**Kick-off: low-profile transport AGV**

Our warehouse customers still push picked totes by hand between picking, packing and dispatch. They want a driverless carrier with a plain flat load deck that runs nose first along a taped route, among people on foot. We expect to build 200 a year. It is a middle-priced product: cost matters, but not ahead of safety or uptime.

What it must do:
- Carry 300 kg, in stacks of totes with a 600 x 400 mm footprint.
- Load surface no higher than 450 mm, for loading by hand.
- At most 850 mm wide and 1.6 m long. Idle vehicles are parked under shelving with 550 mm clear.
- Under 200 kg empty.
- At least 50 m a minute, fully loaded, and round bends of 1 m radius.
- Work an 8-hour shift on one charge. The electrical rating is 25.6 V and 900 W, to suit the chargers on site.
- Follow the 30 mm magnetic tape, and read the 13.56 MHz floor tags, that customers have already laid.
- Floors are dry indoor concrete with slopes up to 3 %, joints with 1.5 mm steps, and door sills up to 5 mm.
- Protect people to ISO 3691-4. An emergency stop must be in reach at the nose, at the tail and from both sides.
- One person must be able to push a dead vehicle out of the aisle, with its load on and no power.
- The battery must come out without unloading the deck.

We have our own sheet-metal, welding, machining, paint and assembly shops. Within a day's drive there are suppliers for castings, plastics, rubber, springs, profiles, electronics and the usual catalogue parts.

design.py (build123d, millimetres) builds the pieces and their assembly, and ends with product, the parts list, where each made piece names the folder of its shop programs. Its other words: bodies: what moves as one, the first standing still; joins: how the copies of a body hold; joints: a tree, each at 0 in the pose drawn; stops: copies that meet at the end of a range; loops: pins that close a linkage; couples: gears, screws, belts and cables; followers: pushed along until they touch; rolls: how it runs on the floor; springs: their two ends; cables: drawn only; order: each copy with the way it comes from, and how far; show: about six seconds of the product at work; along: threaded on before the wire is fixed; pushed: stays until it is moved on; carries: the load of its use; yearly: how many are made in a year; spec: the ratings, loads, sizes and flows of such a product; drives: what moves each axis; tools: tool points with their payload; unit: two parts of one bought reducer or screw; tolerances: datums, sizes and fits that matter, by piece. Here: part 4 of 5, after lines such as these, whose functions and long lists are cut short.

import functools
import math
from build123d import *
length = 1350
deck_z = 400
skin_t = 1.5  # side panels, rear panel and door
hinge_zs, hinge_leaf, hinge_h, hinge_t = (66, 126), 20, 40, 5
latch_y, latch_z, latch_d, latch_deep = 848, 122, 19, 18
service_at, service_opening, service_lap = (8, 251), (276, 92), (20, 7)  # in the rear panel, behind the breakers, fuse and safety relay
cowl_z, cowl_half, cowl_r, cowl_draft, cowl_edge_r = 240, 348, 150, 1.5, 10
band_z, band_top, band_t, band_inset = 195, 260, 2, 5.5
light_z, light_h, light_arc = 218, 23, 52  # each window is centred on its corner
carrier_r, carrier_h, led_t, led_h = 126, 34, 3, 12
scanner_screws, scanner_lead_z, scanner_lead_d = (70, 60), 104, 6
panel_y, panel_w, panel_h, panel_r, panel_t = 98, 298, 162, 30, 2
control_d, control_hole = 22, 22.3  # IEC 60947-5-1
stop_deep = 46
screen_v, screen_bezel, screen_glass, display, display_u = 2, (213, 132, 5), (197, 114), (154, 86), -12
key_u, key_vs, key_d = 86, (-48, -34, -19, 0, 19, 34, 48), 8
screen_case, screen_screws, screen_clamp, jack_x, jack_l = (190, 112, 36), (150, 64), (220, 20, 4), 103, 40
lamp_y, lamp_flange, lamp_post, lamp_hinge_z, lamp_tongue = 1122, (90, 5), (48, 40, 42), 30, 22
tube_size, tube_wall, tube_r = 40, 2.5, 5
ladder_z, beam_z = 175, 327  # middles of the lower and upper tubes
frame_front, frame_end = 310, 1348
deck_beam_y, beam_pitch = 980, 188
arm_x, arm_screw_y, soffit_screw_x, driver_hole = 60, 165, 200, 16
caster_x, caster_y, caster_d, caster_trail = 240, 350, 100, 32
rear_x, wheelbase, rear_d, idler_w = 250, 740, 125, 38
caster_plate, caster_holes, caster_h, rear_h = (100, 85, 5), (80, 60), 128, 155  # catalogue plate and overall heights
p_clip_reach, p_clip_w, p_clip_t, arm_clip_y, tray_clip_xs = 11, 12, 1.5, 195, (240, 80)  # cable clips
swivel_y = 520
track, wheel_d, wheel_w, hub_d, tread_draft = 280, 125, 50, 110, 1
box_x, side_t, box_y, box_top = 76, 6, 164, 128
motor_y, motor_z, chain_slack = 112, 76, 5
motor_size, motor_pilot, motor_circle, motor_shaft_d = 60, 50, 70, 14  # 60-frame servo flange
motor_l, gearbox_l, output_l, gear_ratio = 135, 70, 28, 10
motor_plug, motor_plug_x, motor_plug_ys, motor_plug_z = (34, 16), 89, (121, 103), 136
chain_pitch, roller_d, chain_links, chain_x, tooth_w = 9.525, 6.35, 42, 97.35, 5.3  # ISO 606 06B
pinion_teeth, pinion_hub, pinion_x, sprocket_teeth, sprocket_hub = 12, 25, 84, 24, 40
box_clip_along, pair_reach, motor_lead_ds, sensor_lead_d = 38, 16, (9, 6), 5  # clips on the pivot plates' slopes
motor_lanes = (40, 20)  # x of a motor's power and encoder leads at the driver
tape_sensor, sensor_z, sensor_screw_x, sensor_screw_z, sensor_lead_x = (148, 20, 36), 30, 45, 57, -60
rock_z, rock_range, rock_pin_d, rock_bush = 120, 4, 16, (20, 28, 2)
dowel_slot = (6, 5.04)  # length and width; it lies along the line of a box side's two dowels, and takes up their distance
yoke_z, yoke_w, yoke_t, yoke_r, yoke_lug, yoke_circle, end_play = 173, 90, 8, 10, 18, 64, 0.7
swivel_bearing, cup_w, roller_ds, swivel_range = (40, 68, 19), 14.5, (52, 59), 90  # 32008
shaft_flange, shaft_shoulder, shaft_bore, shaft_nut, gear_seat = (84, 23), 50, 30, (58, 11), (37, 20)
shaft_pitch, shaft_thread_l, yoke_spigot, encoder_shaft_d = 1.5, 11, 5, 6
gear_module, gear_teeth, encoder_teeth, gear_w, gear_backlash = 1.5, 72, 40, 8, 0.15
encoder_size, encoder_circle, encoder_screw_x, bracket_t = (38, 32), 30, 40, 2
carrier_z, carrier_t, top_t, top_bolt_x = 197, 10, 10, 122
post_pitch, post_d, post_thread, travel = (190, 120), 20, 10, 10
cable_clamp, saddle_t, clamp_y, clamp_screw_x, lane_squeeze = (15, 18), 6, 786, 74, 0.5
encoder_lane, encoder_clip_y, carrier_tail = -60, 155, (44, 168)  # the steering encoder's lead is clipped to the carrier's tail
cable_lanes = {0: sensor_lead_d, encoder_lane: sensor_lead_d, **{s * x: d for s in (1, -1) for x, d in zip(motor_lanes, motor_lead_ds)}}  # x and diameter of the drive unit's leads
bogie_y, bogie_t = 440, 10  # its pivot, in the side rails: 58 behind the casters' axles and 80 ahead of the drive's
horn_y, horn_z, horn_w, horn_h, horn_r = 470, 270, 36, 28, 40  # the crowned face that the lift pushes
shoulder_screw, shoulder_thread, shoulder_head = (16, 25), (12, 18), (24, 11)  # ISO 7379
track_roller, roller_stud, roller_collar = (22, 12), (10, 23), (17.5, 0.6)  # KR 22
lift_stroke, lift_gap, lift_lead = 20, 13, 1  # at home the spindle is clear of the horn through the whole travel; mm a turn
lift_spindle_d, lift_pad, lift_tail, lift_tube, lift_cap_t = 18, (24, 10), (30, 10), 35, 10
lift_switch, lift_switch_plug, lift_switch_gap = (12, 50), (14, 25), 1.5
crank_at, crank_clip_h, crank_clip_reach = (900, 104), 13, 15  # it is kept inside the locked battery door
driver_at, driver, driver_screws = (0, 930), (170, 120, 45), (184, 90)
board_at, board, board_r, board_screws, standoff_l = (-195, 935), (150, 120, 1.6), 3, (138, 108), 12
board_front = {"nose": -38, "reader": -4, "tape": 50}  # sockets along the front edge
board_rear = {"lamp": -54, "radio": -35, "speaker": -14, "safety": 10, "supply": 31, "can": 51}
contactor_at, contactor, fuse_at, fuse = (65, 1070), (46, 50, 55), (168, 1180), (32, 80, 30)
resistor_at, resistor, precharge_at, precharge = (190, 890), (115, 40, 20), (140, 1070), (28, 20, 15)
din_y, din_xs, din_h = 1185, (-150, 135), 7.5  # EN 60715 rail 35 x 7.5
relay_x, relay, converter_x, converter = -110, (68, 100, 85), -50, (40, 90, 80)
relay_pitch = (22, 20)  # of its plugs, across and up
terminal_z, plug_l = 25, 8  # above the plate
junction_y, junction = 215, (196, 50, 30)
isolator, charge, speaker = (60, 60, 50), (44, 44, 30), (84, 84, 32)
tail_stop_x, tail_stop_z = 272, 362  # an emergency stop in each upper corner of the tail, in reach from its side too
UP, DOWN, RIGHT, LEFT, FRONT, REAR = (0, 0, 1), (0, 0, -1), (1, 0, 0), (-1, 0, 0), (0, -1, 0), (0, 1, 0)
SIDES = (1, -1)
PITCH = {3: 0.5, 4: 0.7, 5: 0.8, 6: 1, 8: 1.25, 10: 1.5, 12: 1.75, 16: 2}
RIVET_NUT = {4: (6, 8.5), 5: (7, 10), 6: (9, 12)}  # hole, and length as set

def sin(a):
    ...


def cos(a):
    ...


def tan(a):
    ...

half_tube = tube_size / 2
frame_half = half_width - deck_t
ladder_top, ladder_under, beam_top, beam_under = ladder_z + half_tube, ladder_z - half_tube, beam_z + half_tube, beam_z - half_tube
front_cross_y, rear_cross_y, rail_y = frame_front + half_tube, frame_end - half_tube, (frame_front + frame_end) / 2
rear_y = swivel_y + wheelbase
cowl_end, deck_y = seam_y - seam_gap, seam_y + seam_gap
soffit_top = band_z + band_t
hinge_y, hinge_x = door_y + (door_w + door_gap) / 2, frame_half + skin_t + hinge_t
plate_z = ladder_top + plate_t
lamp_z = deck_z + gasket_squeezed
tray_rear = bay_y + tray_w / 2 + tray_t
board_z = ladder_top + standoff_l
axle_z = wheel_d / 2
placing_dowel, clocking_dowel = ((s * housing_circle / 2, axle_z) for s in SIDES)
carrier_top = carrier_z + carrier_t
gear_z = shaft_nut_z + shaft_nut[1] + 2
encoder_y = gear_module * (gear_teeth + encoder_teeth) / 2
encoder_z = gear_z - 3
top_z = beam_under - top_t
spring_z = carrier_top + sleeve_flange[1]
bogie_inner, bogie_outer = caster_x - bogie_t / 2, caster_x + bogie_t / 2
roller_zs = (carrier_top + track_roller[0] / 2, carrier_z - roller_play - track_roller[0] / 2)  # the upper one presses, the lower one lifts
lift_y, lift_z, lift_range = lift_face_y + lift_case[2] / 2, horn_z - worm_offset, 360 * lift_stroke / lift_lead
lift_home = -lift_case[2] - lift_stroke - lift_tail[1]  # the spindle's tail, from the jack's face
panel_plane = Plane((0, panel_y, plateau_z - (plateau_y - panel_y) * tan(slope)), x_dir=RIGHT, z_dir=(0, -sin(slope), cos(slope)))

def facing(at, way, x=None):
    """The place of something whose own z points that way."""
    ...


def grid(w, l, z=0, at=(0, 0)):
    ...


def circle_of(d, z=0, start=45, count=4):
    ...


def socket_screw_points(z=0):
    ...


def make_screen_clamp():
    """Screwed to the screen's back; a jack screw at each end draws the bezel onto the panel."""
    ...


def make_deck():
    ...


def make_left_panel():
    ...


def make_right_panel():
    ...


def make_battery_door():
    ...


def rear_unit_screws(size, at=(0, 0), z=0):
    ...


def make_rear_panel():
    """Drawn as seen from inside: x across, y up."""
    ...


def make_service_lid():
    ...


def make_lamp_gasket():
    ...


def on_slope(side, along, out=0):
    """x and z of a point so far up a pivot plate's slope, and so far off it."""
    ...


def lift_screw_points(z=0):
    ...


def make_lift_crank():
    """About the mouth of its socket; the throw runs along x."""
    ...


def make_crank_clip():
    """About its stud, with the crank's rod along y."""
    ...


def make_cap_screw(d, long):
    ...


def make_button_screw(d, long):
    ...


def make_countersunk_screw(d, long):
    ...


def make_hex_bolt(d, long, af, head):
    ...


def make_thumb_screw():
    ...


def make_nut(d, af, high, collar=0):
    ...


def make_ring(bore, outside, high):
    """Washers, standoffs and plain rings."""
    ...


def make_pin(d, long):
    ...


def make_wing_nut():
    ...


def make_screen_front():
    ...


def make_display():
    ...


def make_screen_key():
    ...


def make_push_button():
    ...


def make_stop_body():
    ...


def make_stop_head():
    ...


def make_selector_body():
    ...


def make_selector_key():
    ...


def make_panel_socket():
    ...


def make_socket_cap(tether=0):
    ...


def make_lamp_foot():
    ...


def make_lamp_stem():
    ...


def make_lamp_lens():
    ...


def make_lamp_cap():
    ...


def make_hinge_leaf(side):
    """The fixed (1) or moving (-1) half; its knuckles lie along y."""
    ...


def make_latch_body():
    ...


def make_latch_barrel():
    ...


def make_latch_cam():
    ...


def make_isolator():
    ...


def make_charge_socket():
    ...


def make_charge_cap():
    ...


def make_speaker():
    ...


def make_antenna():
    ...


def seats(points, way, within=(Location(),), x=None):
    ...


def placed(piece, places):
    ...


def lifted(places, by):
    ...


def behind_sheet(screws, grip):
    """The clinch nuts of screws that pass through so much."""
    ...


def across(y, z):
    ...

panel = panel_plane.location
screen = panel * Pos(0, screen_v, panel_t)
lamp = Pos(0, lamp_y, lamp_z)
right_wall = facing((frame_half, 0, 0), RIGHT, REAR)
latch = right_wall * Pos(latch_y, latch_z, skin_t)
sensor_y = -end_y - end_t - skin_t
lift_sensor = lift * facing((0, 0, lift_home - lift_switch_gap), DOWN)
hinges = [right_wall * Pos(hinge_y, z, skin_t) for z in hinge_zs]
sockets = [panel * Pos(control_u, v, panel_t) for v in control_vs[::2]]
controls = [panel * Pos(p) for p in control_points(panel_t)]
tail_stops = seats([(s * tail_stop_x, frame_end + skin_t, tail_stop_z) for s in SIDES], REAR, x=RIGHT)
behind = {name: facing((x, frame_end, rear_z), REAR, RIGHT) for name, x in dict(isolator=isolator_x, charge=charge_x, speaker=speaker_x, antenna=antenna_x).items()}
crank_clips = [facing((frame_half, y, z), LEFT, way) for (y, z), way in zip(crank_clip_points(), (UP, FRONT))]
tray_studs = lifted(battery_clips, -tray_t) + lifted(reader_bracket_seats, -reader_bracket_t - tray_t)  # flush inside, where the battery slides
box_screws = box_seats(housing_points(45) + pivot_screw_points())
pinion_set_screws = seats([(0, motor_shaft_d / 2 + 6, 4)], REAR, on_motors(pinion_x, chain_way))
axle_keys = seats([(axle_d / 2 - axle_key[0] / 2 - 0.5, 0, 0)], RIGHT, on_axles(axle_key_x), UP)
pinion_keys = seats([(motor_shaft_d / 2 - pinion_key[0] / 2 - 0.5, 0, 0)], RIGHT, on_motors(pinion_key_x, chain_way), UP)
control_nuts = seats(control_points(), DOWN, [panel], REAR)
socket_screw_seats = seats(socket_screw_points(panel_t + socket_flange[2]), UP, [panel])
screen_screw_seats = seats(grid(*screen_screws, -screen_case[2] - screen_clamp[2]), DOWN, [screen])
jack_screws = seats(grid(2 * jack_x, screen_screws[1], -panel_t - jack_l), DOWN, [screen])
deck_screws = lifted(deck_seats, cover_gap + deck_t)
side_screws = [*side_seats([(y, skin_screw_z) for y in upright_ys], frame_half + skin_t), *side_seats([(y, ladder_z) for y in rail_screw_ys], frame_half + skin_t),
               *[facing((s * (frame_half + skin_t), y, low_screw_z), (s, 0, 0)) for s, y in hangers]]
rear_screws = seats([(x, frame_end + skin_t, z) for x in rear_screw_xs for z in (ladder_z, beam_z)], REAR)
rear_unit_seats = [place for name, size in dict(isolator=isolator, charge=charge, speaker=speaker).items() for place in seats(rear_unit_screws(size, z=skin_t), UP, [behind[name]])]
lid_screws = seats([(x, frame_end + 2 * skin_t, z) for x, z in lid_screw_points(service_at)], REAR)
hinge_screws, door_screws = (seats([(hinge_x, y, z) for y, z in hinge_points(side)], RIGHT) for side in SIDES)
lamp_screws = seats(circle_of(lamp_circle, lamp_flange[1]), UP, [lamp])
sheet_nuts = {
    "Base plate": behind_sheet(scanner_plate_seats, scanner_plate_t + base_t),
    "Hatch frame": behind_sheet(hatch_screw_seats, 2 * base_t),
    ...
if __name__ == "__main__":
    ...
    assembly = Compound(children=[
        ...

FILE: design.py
        screen * Pos(0, 0, screen_bezel[2] - 2) * make_screen_front(),  # Touchscreen front-1
        screen * Pos(display_u, 0, screen_bezel[2] - 2) * make_display(),  # Touchscreen display-1
        *placed(make_screen_key(), [screen * Pos(key_u, v, screen_bezel[2] - 2) for v in key_vs]),  # Touchscreen key
        *placed(make_screen_clamp(), [screen * Pos(0, s * screen_screws[1] / 2, -screen_case[2] - screen_clamp[2]) for s in SIDES]),  # Screen clamp
        *placed(make_cap_screw(4, 12), screen_screw_seats),  # Screen screw
        *placed(make_hex_bolt(4, jack_l, 7, 2.8), jack_screws),  # Jack screw
        *placed(make_push_button(), controls[:2]),  # Push button
        *placed(make_stop_body(), [controls[2], *tail_stops]),  # Emergency stop
        *placed(make_stop_head(), [controls[2], *tail_stops]),  # Emergency stop head
        controls[3] * make_selector_body(),  # Selector-1
        controls[3] * Rot(0, 0, 25) * make_selector_key(),  # Selector key-1
        *placed(make_nut(control_d, 25, 3), control_nuts + behind_sheet(tail_stops, skin_t)),  # Control nut
        *placed(make_panel_socket(), sockets[:1]),  # Service port
        *placed(make_panel_socket(), sockets[1:]),  # Pendant socket
        *placed(make_socket_cap(22), sockets[:1]),  # Service port cap
        *placed(make_socket_cap(), sockets[1:]),  # Pendant socket cap
        *placed(make_countersunk_screw(3, 8), socket_screw_seats),  # Socket screw
        *placed(make_nut(3, 5.5, 2.4), seats(socket_screw_points(), DOWN, [panel])),  # Socket nut

        facing((-frame_half - skin_t, 0, 0), RIGHT, REAR) * make_left_panel(),  # Left panel-1
        right_wall * make_right_panel(),  # Right panel-1
        *placed(make_button_screw(5, 16), side_screws),  # Side screw
        right_wall * make_battery_door(),  # Battery door-1
        *placed(make_hinge_leaf(1), hinges),  # Hinge fixed leaf
        *placed(make_hinge_leaf(-1), hinges),  # Hinge moving leaf
        *placed(make_countersunk_screw(4, 16), hinge_screws),  # Hinge screw
        *placed(make_countersunk_screw(4, 10), door_screws),  # Door screw
        latch * make_latch_body(),  # Latch body-1
        latch * make_latch_barrel(),  # Latch barrel-1
        latch * facing((0, 0, -skin_t), DOWN) * make_nut(latch_d, 24, 4),  # Latch nut-1
        latch * make_latch_cam(),  # Latch cam-1
        latch * facing((0, 0, -latch_deep - 3.1), DOWN) * make_ring(4.3, 9, 0.8),  # Latch washer-1
        latch * facing((0, 0, -latch_deep - 3.9), DOWN) * make_cap_screw(4, 8),  # Latch screw-1
        *placed(make_pin(5, 12), lifted(crank_clips, -skin_t)),  # Door stud
        *placed(make_crank_clip(), crank_clips),  # Crank clip
        *placed(make_nut(5, 8, 4.7, 1.5), lifted(crank_clips, p_clip_t)),  # Crank clip nut
        facing((frame_half - crank_clip_h, *crank_at), REAR, DOWN) * make_lift_crank(),  # Lift crank-1
        facing((0, frame_end + skin_t, 0), FRONT, RIGHT) * make_rear_panel(),  # Rear panel-1
        *placed(make_button_screw(5, 16), rear_screws),  # Rear screw
        behind["isolator"] * make_isolator(),  # Isolator-1
        behind["charge"] * make_charge_socket(),  # Charge socket-1
        behind["charge"] * make_charge_cap(),  # Charge socket cap-1
        behind["speaker"] * make_speaker(),  # Speaker-1
        *placed(make_button_screw(4, 10), rear_unit_seats),  # Rear unit screw
        behind["antenna"] * Pos(0, 0, skin_t) * make_antenna(),  # Antenna-1
        behind["antenna"] * facing((0, 0, 0), DOWN) * make_nut(12, 18, 6),  # Antenna nut-1
        facing((service_at[0], frame_end + skin_t, service_at[1]), REAR, RIGHT) * make_service_lid(),  # Service lid-1
        *placed(make_thumb_screw(), lid_screws),  # Lid screw
        across(deck_y, deck_z) * make_deck(),  # Deck-1
        *placed(make_button_screw(5, 16), deck_screws),  # Deck screw
        across(lamp_y, deck_z) * make_lamp_gasket(),  # Lamp gasket-1
        lamp * make_lamp_foot(),  # Lamp foot-1
        lamp * make_lamp_stem(),  # Lamp stem-1
        lamp * make_lamp_lens(),  # Lamp lens-1
        lamp * make_lamp_cap(),  # Lamp cap-1
        lamp * facing((lamp_post[0] / 2 - 6, 0, lamp_hinge_z), RIGHT) * make_cap_screw(5, 50),  # Lamp bolt-1
        lamp * facing((-lamp_post[0] / 2, 0, lamp_hinge_z), LEFT, UP) * make_wing_nut(),  # Lamp wing nut-1
        *placed(make_button_screw(4, 12), lamp_screws),  # Lamp screw
    ])


# ---------------------------------------------------------------- product
def copies(name, count, first=1):
    return [f"{name}-{k}" for k in range(first, first + count)]


def one(*names, k=1):
    return [f"{name}-{k}" for name in names]


def both(*names):
    return one(*names) + one(*names, k=2)


def made(material, finish, *names):
    return {name: {"folder": name.lower().replace(" ", "_"), "material": material, "finish": finish} for name in names}


def standard(size, *names, **more):
    return {name: {"bought": size, **more} for name in names}


def bought(what, finish, material, grams, threads=()):
    return {"bought": what, "finish": finish, "material": material, "grams": grams, **({"threads": list(threads)} if threads else {})}


def thread(male, d, pitch, start, end):
    return {"male": male, "d": d, "pitch": pitch, "from": list(start), "to": list(end)}


def taps(points, way, d, depth):
    return [thread(False, d, PITCH[d], p, Vector(p) - Vector(way) * depth) for p in points]


def way_of(place, local=UP):
    return [round(v, 4) + 0 for v in (place * Pos(local)).position - place.position]


def put(names, way, travel):
    return {"put": [names] if isinstance(names, str) else names, "from": list(way), "travel": travel}


def drive_in(name, places, travel, first=1, local=UP):
    """One step for each way that these copies come from."""
    ways = {}
    for copy, place in zip(copies(name, len(places), first), places):
        ways.setdefault(tuple(way_of(place, local)), []).append(copy)
    return [put(names, way, travel) for way, names in ways.items()]


def group(name, *steps):
    return {"group": name, "steps": list(steps)}


def start(*names):
    return {"put": list(names)}


def hinge(name, on, at, axis, **more):
    return {"name": name, "type": "hinge", "on": on, "moves": name, "at": list(at), "axis": list(axis), **more}


def lead(d, finish, *points, body="frame"):
    """A cable along points, with its corners rounded. A body's name among them says what carries those that follow."""
    spots, owners = [], []
    for p in points:
        if isinstance(p, str):
            body = p
        else:
            spots.append(Vector(p))
            owners.append(body)
    ways = [(b - a).normalized() for a, b in zip(spots, spots[1:])]
    through = [(owners[0], spots[0], ways[0])]
    for owner, corner, way_in, way_out in zip(owners[1:], spots[1:], ways, ways[1:]):
        reach = 3.4 * d * tan(way_in.get_angle(way_out) / 2)
        through += [(owner, corner - way_in * reach, way_in), (owner, corner + way_out * reach, way_out)] if reach > 0.01 else [(owner, corner, way_in)]
    through.append((owners[-1], spots[-1], ways[-1]))
    return {"d": d, "finish": finish, "through": [[owner, [round(v, 2) for v in at], [round(v, 4) for v in way]] for owner, at, way in through]}


RED, BLACK, GREY, ORANGE, GREEN, YELLOW = "red rubber", "black rubber", "grey rubber", "orange rubber", "green rubber", "yellow rubber"
HANDS = ((1, "right", 1), (2, "left", -1))
lane_z = plate_z + terminal_z  # most terminals on the electrical plate
battery_lead_y, lamp_lead_y, lamp_lead_z = tray_rear + p_clip_t + 3.5, deck_beam_y + half_tube + p_clip_t + 2, beam_z + p_clip_reach
edge_lead_x, edge_lead_z, scanner_clip_z = arm_x - p_clip_reach, ladder_under - p_clip_t - 2, ladder_under - p_clip_t - scanner_lead_d / 2
beam_lead, beam_lead_z = half_tube + p_clip_t + 2, beam_z - p_clip_reach  # in the clips ahead of a deck beam
socket_z = board_z + board[2] + 3.6
junction_z, junction_rear = soffit_top + junction[2] / 2, junction_y + junction[1] / 2 + plug_l
relay_front, relay_rear = (din_y + s * (relay[1] / 2 + plug_l) for s in (-1, 1))
isolator_y = frame_end - isolator[2] - plug_l / 2  # its terminals
driver_front, driver_rear = driver_at[1] - driver[1] / 2 - plug_l, driver_at[1] + driver[1] / 2 + plug_l


def front_socket(name, out=0):
    return (board_at[0] + board_front[name], board_at[1] - board[1] / 2 + 2 - out, socket_z)


def rear_socket(name, out=0):
    return (board_at[0] + board_rear[name], board_at[1] + board[1] / 2 - 2 + out, socket_z)


def relay_plug(column, row, y=relay_front):
    return (relay_x + column * relay_pitch[0], y, lane_z + row * relay_pitch[1])


def clamp_z(lane):
    return plate_z + saddle_t + (cable_lanes[lane] - lane_squeeze) / 2


def up_the_swivel(x, y, z, lane):
    """From under the yoke, through the lined shaft, in a free loop over the rear drive beam, and down to the clamp.
    Nothing holds a lead between its clip and the clamp, 0.7 m: full lock twists it by 130 degrees a metre."""
    low, loop = clamp_z(lane), beam_top + 26
    return ["swivel", (x, swivel_y + y, z), (x, swivel_y + y, yoke_z + 20), "carrier", (x, swivel_y + y, gear_z + gear_seat[1] + 6),
            "frame", (lane / 2, swivel_y - 22, loop), (lane / 2, swivel_y + 34, loop), (lane, clamp_y - 80, loop), (lane, clamp_y - 50, low)], low


def motor_lead(s, finish, k, first_x, turn_y, x, y, z):
    """Power (k = 0) or encoder lead (1): over the box side, through its clip, and round the rocking pin. s: 1 for the right wheel's motor, whose tail lies on the left."""
    d, lane = motor_lead_ds[k], -s * motor_lanes[k]
    clip_x, clip_z = on_slope(1, box_clip_along - pair_reach, p_clip_t + sum(motor_lead_ds) / 2)
    run_x = clip_x + (2 * k - 1) * motor_lead_ds[1 - k] / 2
    up, low = up_the_swivel(-s * x, s * y, z, lane)
    return lead(d, finish, (-s * motor_plug_x, swivel_y + s * motor_plug_ys[k], motor_plug_z), (-s * (first_x or run_x), swivel_y + s * motor_plug_ys[k], motor_plug_z),
                (-s * run_x, swivel_y + s * 70, clip_z), (-s * run_x, swivel_y + s * turn_y, clip_z), *up,
                (lane, clamp_y + 20, low), (lane, driver_front - 16, lane_z), (lane, driver_front, lane_z), body="drive box")


def sensor_lead():
    (x, z), y, tape_x = on_slope(-1, box_clip_along - p_clip_reach, p_clip_t + sensor_lead_d / 2), swivel_y + sensor_y - tape_sensor[1] / 2, front_socket("tape")[0]
    up, low = up_the_swivel(1, -9.3, rock_z + 18, 0)
    return lead(sensor_lead_d, GREY, (sensor_lead_x, y, sensor_z + tape_sensor[2] + plug_l), (sensor_lead_x, y, z), (x, swivel_y - 95, z), (x, swivel_y - 22, z), *up,
                (0, clamp_y + 30, low), (0, 835, 252), (tape_x, 835, 252), (tape_x, 835, socket_z), front_socket("tape"), body="drive box")


def steering_lead():
    """From the encoder through its clip on the carrier, in a flat loop that takes the stroke, through the clamp, and along the plate to the safety relay."""
    y, z, clip_z, low = swivel_y + encoder_y + encoder_size[0] / 2 - 2 + plug_l, encoder_z - 20, carrier_top + p_clip_t + sensor_lead_d / 2, clamp_z(encoder_lane)
    loop_x, loop_y, flat = encoder_lane - 50, swivel_y + encoder_clip_y + 28, plate_z + sensor_lead_d / 2
    return lead(sensor_lead_d, YELLOW, (0, y, z), (0, y + 9, z), (0, y + 31, clip_z), (0, loop_y, clip_z), "frame", (loop_x, loop_y, clip_z), (loop_x, loop_y + 42, low),
                (encoder_lane, loop_y + 42, low), (encoder_lane, clamp_y + 24, low), (relay_x, 850, flat), (relay_x, 1080, flat), relay_plug(0, 0, 1110), relay_plug(0, 0), body="carrier")


def speed_lead(s, row):
    """A motor encoder's tracks, tapped in its plug at the driver, to the safety relay."""
    x, y, z = s * motor_lanes[1], driver_front + plug_l / 2, plate_z + driver[2] + 10 * row
    return lead(sensor_lead_d, GREEN, (x, y, lane_z + 7), (x, y, z), (relay_x, 1010 + x, z), relay_plug(0, row, 1090), relay_plug(0, row))


def lift_switch_lead():
    y, (x, _, z) = deck_beam_y - beam_lead, relay_plug(1, 3)
    return lead(4, YELLOW, (lift_sensor * Pos(0, 0, lift_switch[1] + lift_switch_plug[1])).position, (caster_x, y, horn_z), (caster_x, y, beam_lead_z), (x, y, beam_lead_z), (x, y, z), relay_plug(1, 3))


def tail_stop_lead(s):
    x, y, z = relay_x + s * relay_pitch[0], rear_cross_y - beam_lead, plate_z + 3 * terminal_z
    return lead(4, YELLOW, (s * tail_stop_x, frame_end + skin_t - stop_deep, tail_stop_z), (s * tail_stop_x, y - 30, tail_stop_z), (s * tail_stop_x, y - 30, beam_lead_z),
                (s * (tail_stop_x - 40), y, beam_lead_z), (x, y, beam_lead_z), (x, y, z), (x, relay_rear, z))


def precharge_lead(s):
    """From the contactor's inlet (1) or outlet (-1) to the resistor."""
    y, z = contactor_at[1] + s * (contactor[1] + plug_l) / 2, plate_z + precharge[2] / 2
    return lead(3, RED, (contactor_at[0] + 7, y, lane_z), (precharge_at[0] - 45, y, lane_z), (precharge_at[0] - 20, y, z), (precharge_at[0], y, z),
                (precharge_at[0], precharge_at[1] + s * (precharge[1] / 2 + plug_l), z))


def panel_lead(d, u, v, deep, k):
    """From the back of a control to the junction box's socket k, with a loop that lets the cowl be lifted and unplugged."""
    spot = lambda depth: panel_plane.from_local_coords((u, v, panel_t - depth))
    top = soffit_top + junction[2] + plug_l
    return lead(d, GREY, spot(deep), spot(deep + 26), (28 * k, junction_y, beam_z), (28 * k, front_cross_y, beam_z), (28 * k, front_cross_y, top + 30),
                (28 * k, junction_y, top + 30), (28 * k, junction_y, top))


def light_lead(s):
    r, a = carrier_r + band_t + led_t / 2, 45 - light_arc / 2
    x, y = cowl_half - cowl_r + r * sin(a), cowl_r - r * cos(a)
    return lead(2.5, BLACK, (s * x, y, light_z), (s * (x - 30 * cos(a)), y - 30 * sin(a), light_z), (s * 85, 110, light_z), (s * 85, junction_y - junction[1] / 2 - plug_l, light_z))


def axle_steps(k, out):
    inner, outer = (copies(name, 2, 2 * k - 1) for name in ("Wheel bearing inner", "Wheel bearing outer"))
    return [group(f"axle {k}", start(f"Axle-{k}"), put([inner[0], outer[0]], out, 160), put(f"Bearing spacer-{k}", out, 150), put([inner[1], outer[1]], out, 110)),
            put(f"@axle {k}", out, 90)]


def gearmotor_steps(k, out):
    back = [-v for v in out]
    return [group(f"gearmotor {k}", start(*one("Gearbox", "Gearbox output", "Gearbox input", k=k)), put(one("Servo", "Servo rotor", k=k), back, 50),
                  put(copies("Servo screw", 4, 4 * k - 3), back, 150)), put(f"@gearmotor {k}", back, 260)]


def wheel_steps(k, out):
    return [put(f"Axle collar-{k}", out, 100), put(f"Axle key-{k}", way_of(axle_keys[k - 1]), 10), put(f"Sprocket-{k}", out, 90),
            put(f"Pinion key-{k}", way_of(pinion_keys[k - 1]), 10), put(f"Pinion-{k}", out, 40), put(f"Pinion set screw-{k}", way_of(pinion_set_screws[k - 1]), 20),
            {"put": [f"Chain-{k}"], "in_place": "opened"}, put(f"Chain guard-{k}", out, 40), put(copies("Guard screw", 2, 2 * k - 1), out, 30),
            group(f"wheel {k}", start(f"Wheel hub-{k}"), {"put": [f"Tyre-{k}"], "in_place": "poured"}),  # injection moulded round the hub
            put(f"@wheel {k}", out, 80), put(f"Axle washer-{k}", out, 40), put(f"Axle nut-{k}", out, 40)]


def bogie_tilt(rise):
    """The bogie's angle when the carrier has risen so far."""
    aft, up = swivel_y - bogie_y, roller_zs[0] - ladder_z
    return math.degrees(math.asin((up + rise) / math.hypot(aft, up)) - math.atan2(up, aft))


def roller_steps(first):
    """Two rollers, from inside the bogie's arms."""
    return [step for k, inward, out in ((first, LEFT, RIGHT), (first + 1, RIGHT, LEFT))
            for step in (put(one("Roller stud", "Roller", k=k), inward, 30), put(f"Roller washer-{k}", out, 20), put(f"Roller nut-{k}", out, 20))]


def first_nut(sheet):
    return 1 + sum(len(sheet_nuts[other]) for other in list(sheet_nuts)[:list(sheet_nuts).index(sheet)])


def nuts_of(sheet):
    return copies("Sheet nut", len(sheet_nuts[sheet]), first_nut(sheet))


def clinch(sheet):
    """The steps that press a sheet's nuts in."""
    return drive_in("Sheet nut", sheet_nuts[sheet], 10, first_nut(sheet))


panel_out, panel_in = way_of(panel), way_of(panel, DOWN)
S235, DC01, WHITE, DARK, ZINC = "mild steel S235", "steel DC01", "#f6f6f3 paint", "#2b2f3a paint", "zinc steel"
SERVO = "brushless servo motor 60 frame 24 V 400 W 3000 rpm 1.27 Nm, with spring brake and 2500-line encoder"
GEARBOX = "planetary gearbox PLF60 10:1"
SCANNER = "safety laser scanner 270 deg 24 V 4 W, IEC 61496 type 3, 3 m, 80 ms, two safety outputs, 16 fields chosen by four complementary input pairs"
LIFT = "worm screw jack 5 kN, self-locking lead screw Tr18 x 4, 1 mm a turn, 20 mm between end stops, with pressure pad and cross-drilled worm"
ROLLER = "stud track roller KR 22, sealed"
CHARGE = "keyed charge socket, two recessed poles 120 A, pilot contacts, with cap"
SCREEN = "touchscreen 7 inch 24 V 6 W with seven keys"
LAMP = "LED signal lamp 24 V 3 W with folding foot"
CASTER, RIGID = "swivel caster 100 x 38, 128 high, polyurethane on iron, 250 kg", "rigid caster 125 x 38, 155 high, polyurethane on iron, 300 kg"
STOP, SELECTOR = "emergency stop switch 22 mm, two breaking contacts 24 V 3 A", "key selector switch 22 mm 24 V 3 A"
ENCODER = "absolute safety encoder 38 mm 24 V, two channels, SSI, screw-locked plugs"
HINGE, LATCH = "zinc hinge 40 x 40", "quarter-turn cam latch 19 mm, locked by a key"
barrel_thread = [thread(True, control_d, 1, (0, 0, -panel_t), (0, 0, -16))]
cross_members = ["Front cross member-1", *copies("Bay cross member", 2), "Rear cross member-1"]
beams = [*copies("Drive beam", 2), *copies("Deck beam", 2)]
frame_nut_tubes = [*copies("Upright", 8) * 2, *sorted(both("Side rail") * 3), *copies("Hanger", 3), *["Rear cross member-1", "Deck beam-2"] * 3, *both("Nose arm"),
                   *["Front cross member-1"] * 2, *both("Bay cross member") * 2, "Deck beam-1", "Nose arm-1", *["Deck beam-1"] * 2, *["Deck beam-2"] * 3, "Nose arm-2"]
slot_flanks = [(clocking_dowel[0], clocking_dowel[1] + s * dowel_slot[1] / 2, side_t / 2) for s in SIDES]

product = {
    "name": "Low-profile warehouse transport AGV",
    "yearly": 200,
    # Laser-cut sheet is brushed round along its edges, to 0.5, before it is bent; the edges are drawn square here
    "pieces": {
        **made(S235, DARK, "Side rail", "Front cross member", "Bay cross member", "Rear cross member", "Drive beam", "Deck beam", "Upright", "Hanger", "Hinge post",
               "Nose arm", "Deck bearer", "Crush tube", "Wheel pad", "Cable tray", "Base plate", "Base skirt", "Slot wall", "Hatch frame", "Hatch", "Scanner plate",
               "Cowl rib", "Cowl support", "Lift bracket", "Bogie tube", "Bogie pad"),
        **made(S235, "#38444a paint", "Band", "Soffit", "Light carrier"),
        **made("structural steel S355", WHITE, "Deck"),
        **made(DC01, WHITE, "Left panel", "Right panel", "Rear panel", "Battery door", "Service lid"),
        **made(S235, ZINC, "Box side", "Box end", "Pivot plate", "Box base", "Yoke", "Grease shield", "Carrier", "Top plate", "Encoder bracket", "Battery tray",
               "Battery strap", "Reader bracket", "Screen clamp", "Stop washer"),
        **made("structural steel S355", DARK, "Bogie arm", "Bogie boss"),
        **made(DC01, ZINC, "Chain guard"),
        **made("galvanised steel DX51D", ZINC, "Electrical plate"),
        **made("stainless steel 304", "stainless steel", "Debris plate"),
        **made("steel C45", "blackened steel", "Axle", "Bearing spacer", "Axle collar", "Swivel shaft", "Swivel housing", "Wheel hub", "Rock pin", "Lift shaft"),
        **made("hardened shaft steel", "steel", "Post"),
        **made("aluminium 6061-T6", "aluminium", "Axle housing", "Sleeve", "Encoder gear"),
        **made("aluminium 6063-T6", "#24242c paint", "Bumper rail"),
        **made("aluminium 5052-H32", "#566078 paint", "Panel"),
        **made("phosphor bronze", "bronze", "Rock bush"),
        **made("spring steel", "blackened steel", "Spring"),
        **made("acetal (POM)", "white plastic", "Swivel gear", "Cable liner"),
        **made("acetal (POM)", "black plastic", "Reader spacer", "Cable clamp", "Cable saddle"),
        **made("ABS", "#f6f6f3 plastic", "Cowl"),
        **made("acrylic", "#c8d6da plastic", "Lens"),
        **made("TPU", "#c8641e plastic", "Tyre"),
        **made("rubber EPDM", BLACK, "Lamp gasket"),
        **made("FR4", "green plastic", "Control board"),
        # Screws in metal threads have a locking patch or go in with medium thread locker
        **standard("ISO4762 M4x8", "Unit screw", "Junction screw", "Latch screw"),
        **standard("ISO4762 M4x10", "Encoder bracket screw"),
        **standard("ISO4762 M4x12", "Screen screw"),
        **standard("ISO4762 M4x30", "Sensor screw", "Cable clamp screw"),
        **standard("ISO4762 M4x40", "Reader screw"),
        **standard("ISO4762 M5x10", "Strap screw"),
        **standard("ISO4762 M5x16", "Box end screw", "Servo screw"),
        **standard("ISO4762 M5x20", "Sleeve screw"),
        **standard("ISO4762 M5x50", "Lamp bolt"),
        **standard("ISO4762 M6x16", "Box screw"),
        **standard("ISO4762 M6x20", "Swivel screw"),
        **standard("ISO4762 M8x16", "Caster screw", "Rear fork screw"),
        **standard("ISO4762 M8x20", "Yoke screw", "Lift bracket screw"),
        **standard("ISO4762 M10x25", "Post screw"),
        **standard("ISO4762 M10x55", "Top bolt"),
        **standard("ISO4017 M4x40", "Jack screw"),
        **standard("ISO4017 M5x16", "Gearbox screw"),  # a spanner reaches them behind the chain, to tension it
        **standard("ISO4017 M6x35", "Tension screw"),
        **standard("ISO7380 M3x6", "Board screw"),
        **standard("ISO7380 M3x8", "Encoder screw"),
        **standard("ISO7380 M4x6", "DIN screw"),
        **standard("ISO7380 M4x8", "Guard screw", "Scanner plate screw", "Scanner screw", "Bumper screw", finish=ZINC),
        **standard("ISO7380 M4x10", "Hatch screw", "Rear unit screw", finish=ZINC),
        **standard("ISO7380 M4x12", "Cowl screw", finish=ZINC),
        **standard("ISO7380 M4x12", "Lamp screw", finish="blackened steel"),
        **standard("ISO7380 M5x10", "Box base screw", "Box clip screw"),
        **standard("ISO7380 M5x16", "Plate screw", "Soffit screw", "Side screw", "Rear screw", "Deck screw", "Lead clip screw", finish=ZINC),
        **standard("ISO7380 M6x16", "Tray screw"),
        **standard("ISO7380 M10x16", "Stop screw"),
        "Lid screw": bought("knurled thumb screw DIN 464 M4 x 8", ZINC, "free-cutting steel 11SMnPb30", 8, [thread(True, 4, PITCH[4], (0, 0, 0), (0, 0, -8))]),
        **standard("ISO10642 M3x8", "Socket screw", finish=ZINC),
        **standard("ISO10642 M4x10", "Door screw"),
        **standard("ISO10642 M4x16", "Hinge screw"),
        **standard("ISO4026 M3x8", "Encoder gear screw"),
        **standard("ISO4026 M4x6", "Pinion set screw"),
        **standard("ISO4032 M3", "Socket nut"),
        **standard("ISO4035 M6", "Tension nut"),
        **standard("ISO4035 M10x1", "Roller nut"),
        **standard("ISO4035 M12x1", "Antenna nut", "Lift switch nut"),
        **standard("ISO10511 M3", "Panel nut"),
        **standard("ISO7040 M5", "Stud nut", "Crank clip nut"),
        **standard("ISO7040 M16", "Axle nut"),
        **standard("DIN315 M5", "Lamp wing nut"),
        **standard("CLINCH M4", "Sheet nut"),
        **standard("CLINCH M5", "Tray nut"),
        **standard("STUD M5x12", "Tray stud", "Door stud"),
        **standard("STANDOFF M3x12", "Standoff"),
        **{name: bought(f"flush rivet nut M{d}, grip 1 to 3", ZINC, "cold-heading steel C10C", grams, taps([(0, 0, -tube_wall)], UP, d, RIVET_NUT[d][1] - tube_wall))
           for name, d, grams in (("Hinge nut", 4, 1.1), ("Frame nut", 5, 1.7), ("Bay nut", 6, 3.6))},
        "Battery clip": bought("nylon P-clip for a 7 mm cable", "black plastic", "PA6", 0.8),
        "Lead clip": bought("nylon P-clip for a 4 mm cable", "black plastic", "PA6", 0.6),
        "Sensor lead clip": bought("nylon P-clip for a 5 mm cable", "black plastic", "PA6", 0.7),
        "Scanner lead clip": bought("nylon P-clip for a 6 mm cable", "black plastic", "PA6", 0.7),
        "Crank clip": bought("nylon snap clip for a 10 mm rod", "black plastic", "PA6", 1.3),
        "Edge guard": bought("clip-on edge trim for 2 mm sheet, with steel core, 570 long", "black plastic", "PVC", 35),
        "Tray guard": bought("clip-on nylon edge strip for 2 mm sheet, 40 long", "black plastic", "PA6", 0.8),
        "Motor lead clip": bought("nylon P-clip for a 15 mm bundle", "black plastic", "PA6", 1.4),
        "Cover pad": bought("self-adhesive foam washer 5.5 x 14 x 3", "black rubber", "foam", 0.1),
        "Panel stud": bought("weld stud M3 x 10, ISO 13918 PT", "aluminium", "aluminium 5052-H32", 0.2, [thread(True, 3, PITCH[3], (0, 0, 1), (0, 0, 10))]),
        **standard("ISO7089 M3", "Panel washer"),
        **standard("ISO7089 M4", "Latch washer"),
        **standard("ISO7089 M5", "Gearbox washer"),
        **standard("ISO7089 M10", "Post washer", "Top washer", "Roller washer"),
        **standard("ISO7089 M16", "Axle washer"),
        **standard("ISO2338 5x16", "Housing dowel", "Yoke dowel"),
        "Swivel gear pin": bought("slotted spring pin ISO 8752 4 x 12", "blackened steel", "spring steel", 0.7),
        "Lift pin": bought("slotted spring pin ISO 8752 4 x 20", "blackened steel", "spring steel", 1.2),
        "Rock stop": bought("hardened dowel ISO 8734 10 x 24", "steel", "bearing steel 100Cr6", 15),
        "Swivel stop": bought("hardened dowel ISO 8734 10 x 60", "steel", "bearing steel 100Cr6", 37),
        "Buffer pin": bought("hardened dowel ISO 8734 16 x 30", "steel", "bearing steel 100Cr6", 47),
        **standard("DIN6799 12", "Rock clip"),
        "Ball bush": bought("linear ball bearing LM20UU, 20 x 32 x 42, greased, sealed at both ends", "steel", "bearing steel 100Cr6", 87),
        "Bogie bush": bought("flanged dry-running polymer bush 16 x 18 x 11", "grey plastic", "PA6-GF30", 1),
        "Bogie screw": bought("shoulder screw ISO 7379 16 x 25, M12", "blackened steel", "alloy steel 42CrMo4", 90,
                              [thread(True, shoulder_thread[0], PITCH[shoulder_thread[0]], (0, 0, -shoulder_screw[1]), (0, 0, -shoulder_screw[1] - shoulder_thread[1]))]),
        "Roller stud": bought(ROLLER, "steel", "bearing steel 100Cr6", 25, [thread(True, roller_stud[0], 1, (0, 0, -bogie_t - 1), (0, 0, -roller_stud[1]))]),
        "Roller": bought(ROLLER, "steel", "bearing steel 100Cr6", 20),
        "Lift jack": bought(LIFT, "aluminium", "aluminium A356", 900,
                            [*taps(lift_screw_points(), UP, 8, 15), thread(False, lift_switch[0], 1, (0, 0, lift_home - lift_cap_t), (0, 0, lift_home))]),
        "Lift spindle": bought(LIFT, "steel", "steel C45", 480),
        "Lift worm": bought(LIFT, "steel", "steel C45", 160),
        "Lift switch": bought("inductive safety switch M12 x 1, 24 V 0.5 W, two safety outputs, 4 mm, with screw-locked plug", "stainless steel", "stainless steel 303", 45,
                              [thread(True, lift_switch[0], 1, (0, 0, 0), (0, 0, lift_switch[1]))]),
        "Lift crank": bought("removable hand crank, 11 mm square socket, throw 63, revolving grip", ZINC, S235, 190),
        **standard("BEARING 6204", "Wheel bearing inner", "Wheel bearing outer"),
        "Swivel bearing cone": bought("tapered roller bearing 32008, 40 x 68 x 19", "steel", "bearing steel 100Cr6", 170),
        "Swivel bearing cup": bought("tapered roller bearing 32008, 40 x 68 x 19", "steel", "bearing steel 100Cr6", 100),
        "Shaft nut": bought("self-locking shaft nut GUK 8, M40 x 1.5", "steel", "steel C45", 95, [thread(False, swivel_bearing[0], shaft_pitch, (0, 0, 0), (0, 0, shaft_nut[1]))]),
        "Axle key": bought("parallel key DIN 6885 A 6 x 6 x 45", "steel", "steel C45", 12),
        "Pinion key": bought("parallel key DIN 6885 A 5 x 5 x 16", "steel", "steel C45", 3),
        "Sprocket": bought("sprocket 06B-1, 24 teeth, bore 20 with keyway", "blackened steel", "steel C45", 260),
        "Pinion": bought("sprocket 06B-1, 12 teeth, bore 14 with keyway", "blackened steel", "steel C45", 58, taps([(0, pinion_hub / 2, pinion_x - chain_x + 4)], REAR, 4, 5.5)),
        "Chain": bought("lube-free roller chain 06B-1 with sintered bushes, 42 links with connecting link", "steel", "steel C45", 165),
        "Servo": bought(SERVO, "black paint", "aluminium A380", 1450),
        "Servo rotor": bought(SERVO, "steel", "steel C45", 350),
        "Gearbox": bought(GEARBOX, "aluminium", "aluminium 6061-T6", 800, taps(circle_of(motor_circle), UP, 5, 12) + taps(circle_of(motor_circle, -gearbox_l), DOWN, 5, 12)),
        "Gearbox output": bought(GEARBOX, "steel", "steel C45", 110),
        "Gearbox input": bought(GEARBOX, "steel", "steel C45", 90),
        "Buffer": bought("polyurethane bush 16 x 24 x 20, 90 Shore A", "black plastic", "TPU", 6),
        "Encoder": bought(ENCODER, "black paint", "aluminium A380", 90, taps(circle_of(encoder_circle, 0, 90, 2), UP, 3, 7)),
        "Encoder shaft": bought(ENCODER, "stainless steel", "stainless steel 303", 10),
        "Tape sensor": bought("magnetic tape sensor 16 points 24 V 1.5 W, CAN", "#1d4f9c paint", "aluminium 6063-T6", 170),
        "Caster plate": bought(CASTER, ZINC, S235, 480),
        "Caster fork": bought(CASTER, ZINC, S235, 480),
        "Caster wheel": bought(CASTER, "#a3281e plastic", "TPU", 750),
        "Rear fork": bought(RIGID, ZINC, S235, 580),
        "Rear wheel": bought(RIGID, "#a3281e plastic", "TPU", 1100),
        "Battery": bought("LiFePO4 battery pack 25.6 V 60 Ah, 60 A and 150 A for 10 s, with protection board and thermistor", "#1d4f9c paint", DC01, 14000),
        "Plus plug": bought("keyed latching battery plug, one pole, 120 A, red", "red plastic", "PC", 22),
        "Minus plug": bought("keyed latching battery plug, one pole, 120 A, black", "black plastic", "PC", 22),
        "Tag reader": bought("RFID reader 13.56 MHz 12-36 V 2 W, RS485", "black plastic", "ABS", 140),
        "Motor driver": bought("dual servo drive 18-60 V, 2 x 30 A, 60 A peak, 24 V logic supply, CANopen, safe stop 1 and torque off, brake outputs, chopper", "black paint", "aluminium 6063-T6", 1100),
        "Brake resistor": bought("aluminium-clad brake resistor 1.5 ohm 60 W", "aluminium", "aluminium 6063-T6", 170),
        "Precharge resistor": bought("aluminium-clad resistor 47 ohm 25 W", "aluminium", "aluminium 6063-T6", 20),
        "Contactor": bought("DC contactor 100 A, coil 24 V with suppressor, mirror contact", "black plastic", "PBT-GF30 V0", 320),
        "Main fuse": bought("fuse holder with 80 A 58 V bolt-down fuse", "black plastic", "PBT-GF30 V0", 90),
        "Radio": bought("wireless LAN serial client 24 V 3 W", "black paint", DC01, 170),
        "Antenna": bought("puck antenna 2.4 / 5 GHz", "black plastic", "ABS", 45, [thread(True, 12, 1, (0, 0, 0), (0, 0, -14))]),
        "DIN rail": bought("DIN rail 35 x 7.5, 285 long", ZINC, DC01, 100),
        "Safety relay": bought("configurable safety relay 24 V, PL e, with speed monitor for two encoders and SSI angle input, 24 inputs and one for an 8k2 edge, 14 outputs, CAN, DIN clip",
                               "yellow plastic", "PA6-GF30 V0", 480),
        "Converter": bought("DC-DC converter 18-36 V to 24 V 100 W, common minus, DIN clip", "grey paint", "aluminium 5052-H32", 380),
        "Terminal block": bought("distribution block 125 A, DIN clip", "#2a5db0 plastic", "PA6-GF30 V0", 110),
        "Drive breaker": bought("DC circuit breaker 63 A, DIN clip", "white plastic", "PA6-GF30 V0", 115),
        "Control breaker": bought("DC circuit breaker 6 A, DIN clip", "white plastic", "PA6-GF30 V0", 110),
        "Reader breaker": bought("DC circuit breaker 1 A, DIN clip", "white plastic", "PA6-GF30 V0", 110),
        "Busbar": bought("insulated comb busbar, three pins, 80 A", "grey plastic", "copper", 30),
        "Isolator": bought("battery isolator switch 100 A 48 V", "red plastic", "PBT-GF30 V0", 210, taps(rear_unit_screws(isolator), UP, 4, 9)),
        "Charge socket": bought(CHARGE, "black plastic", "PA6-GF30 V0", 70, taps(rear_unit_screws(charge), UP, 4, 9)),
        "Charge socket cap": bought(CHARGE, BLACK, "rubber EPDM", 5),
        "Speaker": bought("voice warning speaker 24 V 5 W", "black plastic", "ABS", 240, taps(rear_unit_screws(speaker), UP, 4, 9)),
        "Junction box": bought("junction box 24 V 4 A with 13 keyed sockets", "grey plastic", "PBT-GF30", 330),
        "Safety edge": bought("safety edge switch, hollow EPDM, 1590 long, 8k2 end resistor, 24 V, lead with M8 plug", "#2a2830 rubber", "rubber EPDM", 780),
        "Grommet": bought("split rubber grommet for a 20 mm hole in 3 mm sheet", BLACK, "rubber EPDM", 2.3),
        "Plate grommet": bought("split rubber grommet for a 20 mm hole in 2 mm sheet", BLACK, "rubber EPDM", 2),
        "Scanner foot": bought(SCANNER, "#1743c8 paint", "aluminium A380", 130, taps(grid(*scanner_screws), DOWN, 4, 8)),
        "Scanner body": bought(SCANNER, "#15161a paint", "aluminium A380", 300),
        "Scanner window": bought(SCANNER, "#4a0c10 plastic", "PC", 90),
        "Scanner cap": bought(SCANNER, "#15161a plastic", "PC", 30),

        "Light strip": bought("flexible LED strip 24 V 1.5 W, self-adhesive", "white plastic", "silicone", 6),
        "Touchscreen case": bought(SCREEN, "#d9dae6 plastic", "PC-ABS", 480, taps(grid(*screen_screws, -screen_case[2]), DOWN, 4, 9)),
        "Touchscreen front": bought(SCREEN, "#14171f plastic", "PC", 16),
        "Touchscreen display": bought(SCREEN, "#36454b plastic", "glass", 110),
        "Touchscreen key": bought(SCREEN, "#8a93a6 plastic", "PC", 0.1),
        "Push button": bought("steel push button switch 22 mm 24 V 3 A", "stainless steel", "stainless steel 304", 35, barrel_thread),
        "Emergency stop": bought(STOP, "stainless steel", "stainless steel 304", 40, barrel_thread),
        "Emergency stop head": bought(STOP, "#d01820 paint", "aluminium 6061-T6", 12),
        "Selector": bought(SELECTOR, "chrome", "zinc", 50, barrel_thread),
        "Selector key": bought(SELECTOR, "#1a1b22 plastic", "PA6", 4),
        "Control nut": bought("ring nut M22 x 1", "chrome", "brass C360", 4, [thread(False, control_d, 1, (0, 0, 0), (0, 0, 3))]),
        "Service port": bought("D-size USB socket 5 V with dust cap", "chrome", "zinc", 28),
        "Service port cap": bought("D-size USB socket 5 V with dust cap", BLACK, "rubber EPDM", 1.2),
        "Pendant socket": bought("D-size six-pole socket 24 V with dust cap", "#cfc8b4 paint", "zinc", 30),
        "Pendant socket cap": bought("D-size six-pole socket 24 V with dust cap", BLACK, "rubber EPDM", 1.2),
        "Lamp foot": bought(LAMP, "#23252d paint", "aluminium A380", 130),
        "Lamp stem": bought(LAMP, "#23252d paint", "aluminium A380", 110),
        "Lamp lens": bought(LAMP, "#ececf4 plastic", "PC", 27),
        "Lamp cap": bought(LAMP, "#23252d plastic", "PC", 20),
        "Hinge fixed leaf": bought(HINGE, "black paint", "zinc", 30),
        "Hinge moving leaf": bought(HINGE, "black paint", "zinc", 24),
        "Latch body": bought(LATCH, "chrome", "zinc", 30, [thread(True, latch_d, 1, (0, 0, -skin_t), (0, 0, -latch_deep))]),
        "Latch barrel": bought(LATCH, "chrome", "zinc", 16, taps([(0, 0, -latch_deep - 3)], DOWN, 4, 10)),
        "Latch nut": bought("ring nut M19 x 1", ZINC, S235, 7, [thread(False, latch_d, 1, (0, 0, 0), (0, 0, 4))]),
        "Latch cam": bought("cranked cam for a quarter-turn latch", ZINC, S235, 19),
    },
    "bodies": {
        "frame": ["Side rail-1"],
        "carrier": [*one("Carrier", "Swivel housing", "Encoder", "Encoder bracket"), "Sensor lead clip-2", "Box clip screw-4",
                    *both("Swivel bearing cup", "Buffer pin", "Buffer", "Encoder screw", "Encoder bracket screw"),
                    *copies("Sleeve", 4), *copies("Ball bush", 8), *copies("Sleeve screw", 16), *copies("Swivel screw", 4)],
        "bogie": ["Bogie tube-1", *both("Bogie pad", "Bogie arm", "Bogie bush", "Caster plate"), *copies("Caster screw", 8),
                  *[copy for name in ("Roller stud", "Roller", "Roller washer", "Roller nut") for copy in copies(name, 4)]],
        "lift": one("Lift worm", "Lift shaft", "Lift pin"),
        "lift spindle": one("Lift spindle"),
        "swivel": [*one("Swivel shaft", "Yoke", "Rock pin", "Swivel stop", "Grease shield", "Shaft nut", "Swivel gear", "Swivel gear pin", "Yoke dowel"),
                   *both("Swivel bearing cone", "Rock clip", "Cable liner"), *copies("Yoke screw", 4)],
        "encoder": one("Encoder shaft", "Encoder gear", "Encoder gear screw"),
        "drive box": [*one("Axle housing", "Box base", "Debris plate", "Tape sensor", "Sensor lead clip"), *copies("Box clip screw", 3),
                      *both("Box side", "Box end", "Pivot plate", "Gearbox", "Servo", "Chain", "Chain guard", "Sensor screw", "Rock bush", "Tension screw", "Tension nut", "Motor lead clip"),
                      *[copy for name in ("Housing dowel", "Box base screw", "Wheel bearing outer", "Guard screw", "Rock stop") for copy in copies(name, 4)],
                      *[copy for name in ("Box end screw", "Servo screw", "Gearbox washer", "Gearbox screw") for copy in copies(name, 8)], *copies("Box screw", len(box_screws))],
        **{name: members for k, hand, _ in HANDS for name, members in {
            f"{hand} wheel": [*one("Axle", "Bearing spacer", "Axle collar", "Axle key", "Sprocket", "Wheel hub", "Tyre", "Axle washer", "Axle nut", k=k), *copies("Wheel bearing inner", 2, 2 * k - 1)],
            f"{hand} pinion": one("Gearbox output", "Pinion key", "Pinion", "Pinion set screw", k=k),
            f"{hand} rotor": one("Servo rotor", "Gearbox input", k=k),
            f"{hand} caster": one("Caster fork", k=k),
            f"{hand} caster wheel": one("Caster wheel", k=k),
            f"{hand} rear wheel": one("Rear wheel", k=k)}.items()},
        "lamp": one("Lamp stem", "Lamp lens", "Lamp cap"),
        "door": [*one("Battery door", "Latch body", "Latch nut", "Lift crank"), *both("Hinge moving leaf", "Door stud", "Crank clip", "Crank clip nut"),
                 *nuts_of("Battery door"), *copies("Door screw", 4)],
        "latch": one("Latch barrel", "Latch cam", "Latch washer", "Latch screw"),
    },
    "joins": [
        # MIG welds
        *[[member, f"Side rail-{k}", "weld"] for member in cross_members for k in (1, 2)],
        *[[f"Upright-{4 * k - 3 + n}", other, "weld"] for k in (1, 2) for n, beam in enumerate(beams) for other in (f"Side rail-{k}", beam)],
        *[[bearer, beam, "weld"] for bearer in copies("Deck bearer", 4) for beam in beams],
        *[[hanger, f"Side rail-{k}", "weld"] for k, pair in ((1, one("Hanger", "Hinge post")), (2, copies("Hanger", 2, 2))) for hanger in pair],
        *[[f"Wheel pad-{k}", other, "weld"] for k in (1, 2) for other in (f"Side rail-{k}", cross_members[3])],
        *[[f"Bogie boss-{k}", f"Side rail-{k}", "weld"] for k in (1, 2)],  # held in line by a bar through the jig
        *[[f"Bogie pad-{k}", other, "weld"] for k in (1, 2) for other in ("Bogie tube-1", f"Bogie arm-{k}")],
        *[["Lift bracket-1", other, "weld"] for other in one("Upright", "Drive beam", k=2)],
        *[[f"Cowl rib-{k}", other, "weld"] for k in range(1, 5) for other in (f"Deck bearer-{k}", "Drive beam-1", "Cowl support-1")],
        *[[tube, member, "weld"] for first, member in ((1, "Drive beam-2"), (3, "Drive beam-1")) for tube in copies("Crush tube", 2, first)],
        *[[arm, other, "weld"] for arm in both("Nose arm") for other in ("Front cross member-1", "Slot wall-1")],
        *[["Cable tray-1", upright, "weld"] for upright in copies("Upright", 2, 5)],
        *[["Base plate-1", other, "weld"] for other in one("Base skirt", "Slot wall", "Hatch frame")],
        *[["Slot wall-1", other, "weld"] for other in (*both("Side rail"), "Base skirt-1")],
        *[["Base skirt-1", hanger, "weld"] for hanger in both("Hanger")],
        *[["Soffit-1", other, "weld"] for other in ("Band-1", *both("Light carrier"))],
        # Other joins
        *[[lens, "Band-1", "glue"] for lens in both("Lens")],  # an elastic adhesive
        *[[f"Buffer-{k}", f"Buffer pin-{k}", "glue"] for k in (1, 2)],
        *[[f"Light strip-{k}", f"Light carrier-{k}", "glue"] for k in (1, 2)],
        *[[f"Tyre-{k}", f"Wheel hub-{k}", "overmould"] for k in (1, 2)],
        *[[f"Rock bush-{k}", f"Pivot plate-{k}", "press"] for k in (1, 2)],
        *[[pin, f"Pivot plate-{k}", "press"] for k in (1, 2) for pin in copies("Rock stop", 2, 2 * k - 1)],
        *[[ring, f"Axle-{k}", "press"] for k in (1, 2) for ring in copies("Wheel bearing inner", 2, 2 * k - 1)],
        *[[dowel, "Axle housing-1", "press"] for dowel in copies("Housing dowel", 4)],
        *[[part, "Swivel shaft-1", "press"] for part in one("Swivel stop", "Yoke dowel", "Swivel gear pin") + both("Cable liner")],
        ["Swivel gear pin-1", "Swivel gear-1", "press"],
        *[[cup, "Swivel housing-1", "press"] for cup in both("Swivel bearing cup")],
        *[[pin, "Carrier-1", "press"] for pin in both("Buffer pin")],
        *[[bush, f"Sleeve-{k}", "glue"] for k in range(1, 5) for bush in copies("Ball bush", 2, 2 * k - 1)],  # retaining compound
        *[[f"Bogie bush-{k}", f"Bogie arm-{k}", "press"] for k in (1, 2)],
        *[["Lift pin-1", part, "press"] for part in one("Lift shaft", "Lift worm")],
        *[[stud, "Battery door-1", "press"] for stud in both("Door stud")],
        *[["Lift crank-1", clip, "snap"] for clip in both("Crank clip")],
        ["Edge guard-1", "Electrical plate-1", "clamp"],
        ["Tray guard-1", "Battery tray-1", "clamp"],  # and glued, as the battery can rub on it
        *[[pad, seat, "glue"] for pad, seat in zip(copies("Cover pad", 13), copies("Upright", 8) + ["Band-1"] * 5)],
        *[[stud, "Panel-1", "weld"] for stud in copies("Panel stud", 4)],  # capacitor discharge
        *[[part, "Battery tray-1", "press"] for part in both("Tray nut") + copies("Tray stud", len(tray_studs))],
        *[[nut, f"{sheet}-1", "press"] for sheet in sheet_nuts for nut in nuts_of(sheet)],
        *[[nut, tube, "crimp"] for name, tubes in (("Frame nut", frame_nut_tubes), ("Bay nut", both("Bay cross member") * 3), ("Hinge nut", ["Hinge post-1"] * 4))
          for nut, tube in zip(copies(name, len(tubes)), tubes)],
        *[[standoff, "Electrical plate-1", "press"] for standoff in copies("Standoff", 4)],
        *[[part, "DIN rail-1", "snap"] for part in one("Safety relay", "Converter", "Terminal block", "Drive breaker", "Control breaker", "Reader breaker")],
        *[["Busbar-1", part, "clamp"] for part in one("Drive breaker", "Control breaker", "Reader breaker")],
        *[[plug, "Battery-1", "press"] for plug in one("Plus plug", "Minus plug")],  # pushed home by hand onto spring contacts, and latched
        ["Safety edge-1", "Bumper rail-1", "snap"],
        ["Grommet-1", "Slot wall-1", "snap"],
        ["Grommet-2", "Deck-1", "snap"],
        ["Plate grommet-1", "Electrical plate-1", "snap"],
    ],
    "joints": [
        {"name": "suspension", "type": "slide", "on": "frame", "moves": "carrier", "at": [0, swivel_y, carrier_z], "axis": UP},  # 10 each way, with the bogie
        hinge("bogie", "frame", (0, bogie_y, ladder_z), RIGHT, range=[bogie_tilt(-travel), bogie_tilt(travel)]),  # a balance beam: the floor sets it, under the casters and the tyres
        hinge("lift", "frame", (caster_x, lift_y, lift_z), RIGHT, range=[0, lift_range], holds_by=one("Lift jack", "Lift worm")),
        {"name": "lift spindle", "type": "slide", "on": "frame", "moves": "lift spindle", "at": [caster_x, lift_y, horn_z], "axis": FRONT, "range": [0, lift_stroke]},
        hinge("swivel", "carrier", (0, swivel_y, carrier_z), UP, range=[-swivel_range, swivel_range]),
        hinge("encoder", "carrier", (0, swivel_y + encoder_y, encoder_z), UP),
        hinge("rock", "swivel", (0, swivel_y, rock_z), REAR, range=[-rock_range, rock_range], moves="drive box", after={"bogie": bogie_tilt(travel)}),
        *[joint for _, hand, s in HANDS for joint in (
            hinge(f"{hand} wheel", "drive box", (s * track / 2, swivel_y, axle_z), RIGHT),
            hinge(f"{hand} pinion", "drive box", (s * chain_x, swivel_y + s * motor_y, motor_z), RIGHT),
            hinge(f"{hand} rotor", "drive box", (0, swivel_y + s * motor_y, motor_z), RIGHT),
            hinge(f"{hand} caster", "bogie", (s * caster_x, caster_y, caster_h), UP),
            hinge(f"{hand} caster wheel", f"{hand} caster", (s * caster_x, caster_y + caster_trail, caster_d / 2), RIGHT),
            hinge(f"{hand} rear wheel", "frame", (s * rear_x, rear_y, rear_d / 2), RIGHT))],
        hinge("lamp", "frame", (0, lamp_y, lamp_z + lamp_hinge_z), RIGHT, range=[0, 90], holds_by=["Lamp foot-1", "Lamp stem-1"]),
        hinge("door", "frame", (hinge_x, hinge_y, hinge_zs[0]), UP, range=[0, 180], after={"latch": 90}),
        hinge("latch", "door", (frame_half, latch_y, latch_z), RIGHT, range=[0, 90], holds_by=["Latch body-1", "Latch barrel-1"]),
    ],
    "stops": [
        {"joint": "bogie", "at": bogie_tilt(travel), "between": ["Sleeve-1", "Top plate-1"]},
        {"joint": "bogie", "at": bogie_tilt(-travel), "between": ["Sleeve-1", "Stop washer-1"]},
        *[{"joint": "lift spindle", "at": at, "between": one("Lift spindle", "Lift jack")} for at in (0, lift_stroke)],
        {"joint": "swivel", "at": swivel_range, "between": ["Swivel stop-1", "Buffer-1"]},
        {"joint": "swivel", "at": -swivel_range, "between": ["Swivel stop-1", "Buffer-2"]},
        {"joint": "rock", "at": rock_range, "between": ["Rock stop-2", "Yoke-1"]},
        {"joint": "rock", "at": -rock_range, "between": ["Rock stop-1", "Yoke-1"]},
        {"joint": "lamp", "at": 0, "between": ["Lamp stem-1", "Lamp foot-1"]},
        {"joint": "lamp", "at": 90, "between": ["Lamp stem-1", "Lamp foot-1"]},
        {"joint": "door", "at": 0, "between": ["Battery door-1", "Side rail-1"]},
        {"joint": "door", "at": 180, "between": ["Hinge moving leaf-1", "Hinge fixed leaf-1"]},
    ],
    "couples": [
        {"follows": "encoder", "drive": "swivel", "ratio": -gear_teeth / encoder_teeth, "between": ["Encoder gear-1", "Swivel gear-1"]},
        {"follows": "lift spindle", "drive": "lift", "ratio": lift_lead / 360, "between": one("Lift spindle", "Lift worm"), "unit": True},
        *[couple for k, hand, _ in HANDS for couple in (
            {"follows": f"{hand} pinion", "drive": f"{hand} wheel", "between": one("Pinion", "Sprocket", k=k), "belt": f"Chain-{k}"},  # 2 to 1 by the teeth
            {"follows": f"{hand} rotor", "drive": f"{hand} pinion", "ratio": gear_ratio, "between": one("Gearbox input", "Gearbox output", k=k), "unit": True})],
    ],
    "loops": [{"between": ["carrier", "bogie"], "type": "slot", "at": [bogie_inner - track_roller[1] / 2, swivel_y, roller_zs[0]], "axis": RIGHT, "along": REAR}],
    "followers": [{"joint": "bogie", "between": one("Bogie arm", "Lift spindle"), "pushed": True}],
    # 1.27 Nm (3.81 peak) x 20 x 0.85; 3000 rpm / 20
    # The tyres carry 1010 N from springs and drive unit, and 42 % of the load on the bogie's pivot: 1040 N empty and 1620 N laden, when they grip to 810 N
    # The driver is held to 24 Nm a wheel, 770 N in all; laden, the rear wheels start over a step of 1.5 on a 3 % slope with 630 N
    # The floor it is sold for is dry, slopes 3 % at most, and has steps of 1.5 from rest, or of 5 at 0.3 m/s
    # It ramps at 1 m/s2, which takes 560 N laden and downhill, and stops from 0.98 m/s in 0.65 m; at worst, from the overspeed trip at 1.05 m/s with a failed ramp, in 0.9 m
    # The protective field reaches 1.4 m from the scanner's axis: that stop, 10 % for wear, 0.1 for the scanner's tolerance, 0.15 for toes and 0.1 to the bumper; 0.9 m up to 0.6 m/s, 0.6 m up to 0.3
    "drives": [{"joint": f"{hand} wheel", "by": one("Servo", "Servo rotor", k=k), "rated": 21.6, "peak": 64.8, "speed": 900, "brake": True} for k, hand, _ in HANDS],
    "rolls": {"along": FRONT, "wheels": [[f"{hand} {wheel}", f"{tyre}-{k}"] for k, hand, _ in HANDS for wheel, tyre in (("wheel", "Tyre"), ("caster wheel", "Caster wheel"), ("rear wheel", "Rear wheel"))]},
    "springs": [{"copy": copy, "from": ["carrier", [x, swivel_y + y, spring_z]], "to": ["frame", [x, swivel_y + y, top_z]]} for copy, (x, y, _) in zip(copies("Spring", 4), grid(*post_pitch))],
    "tools": [{"on": "Deck-1", "at": [0, (deck_y + length) / 2, deck_z], "payload_kg": 300}],
    "carries": [{"on": ["Deck-1"], "newtons": 2950}],
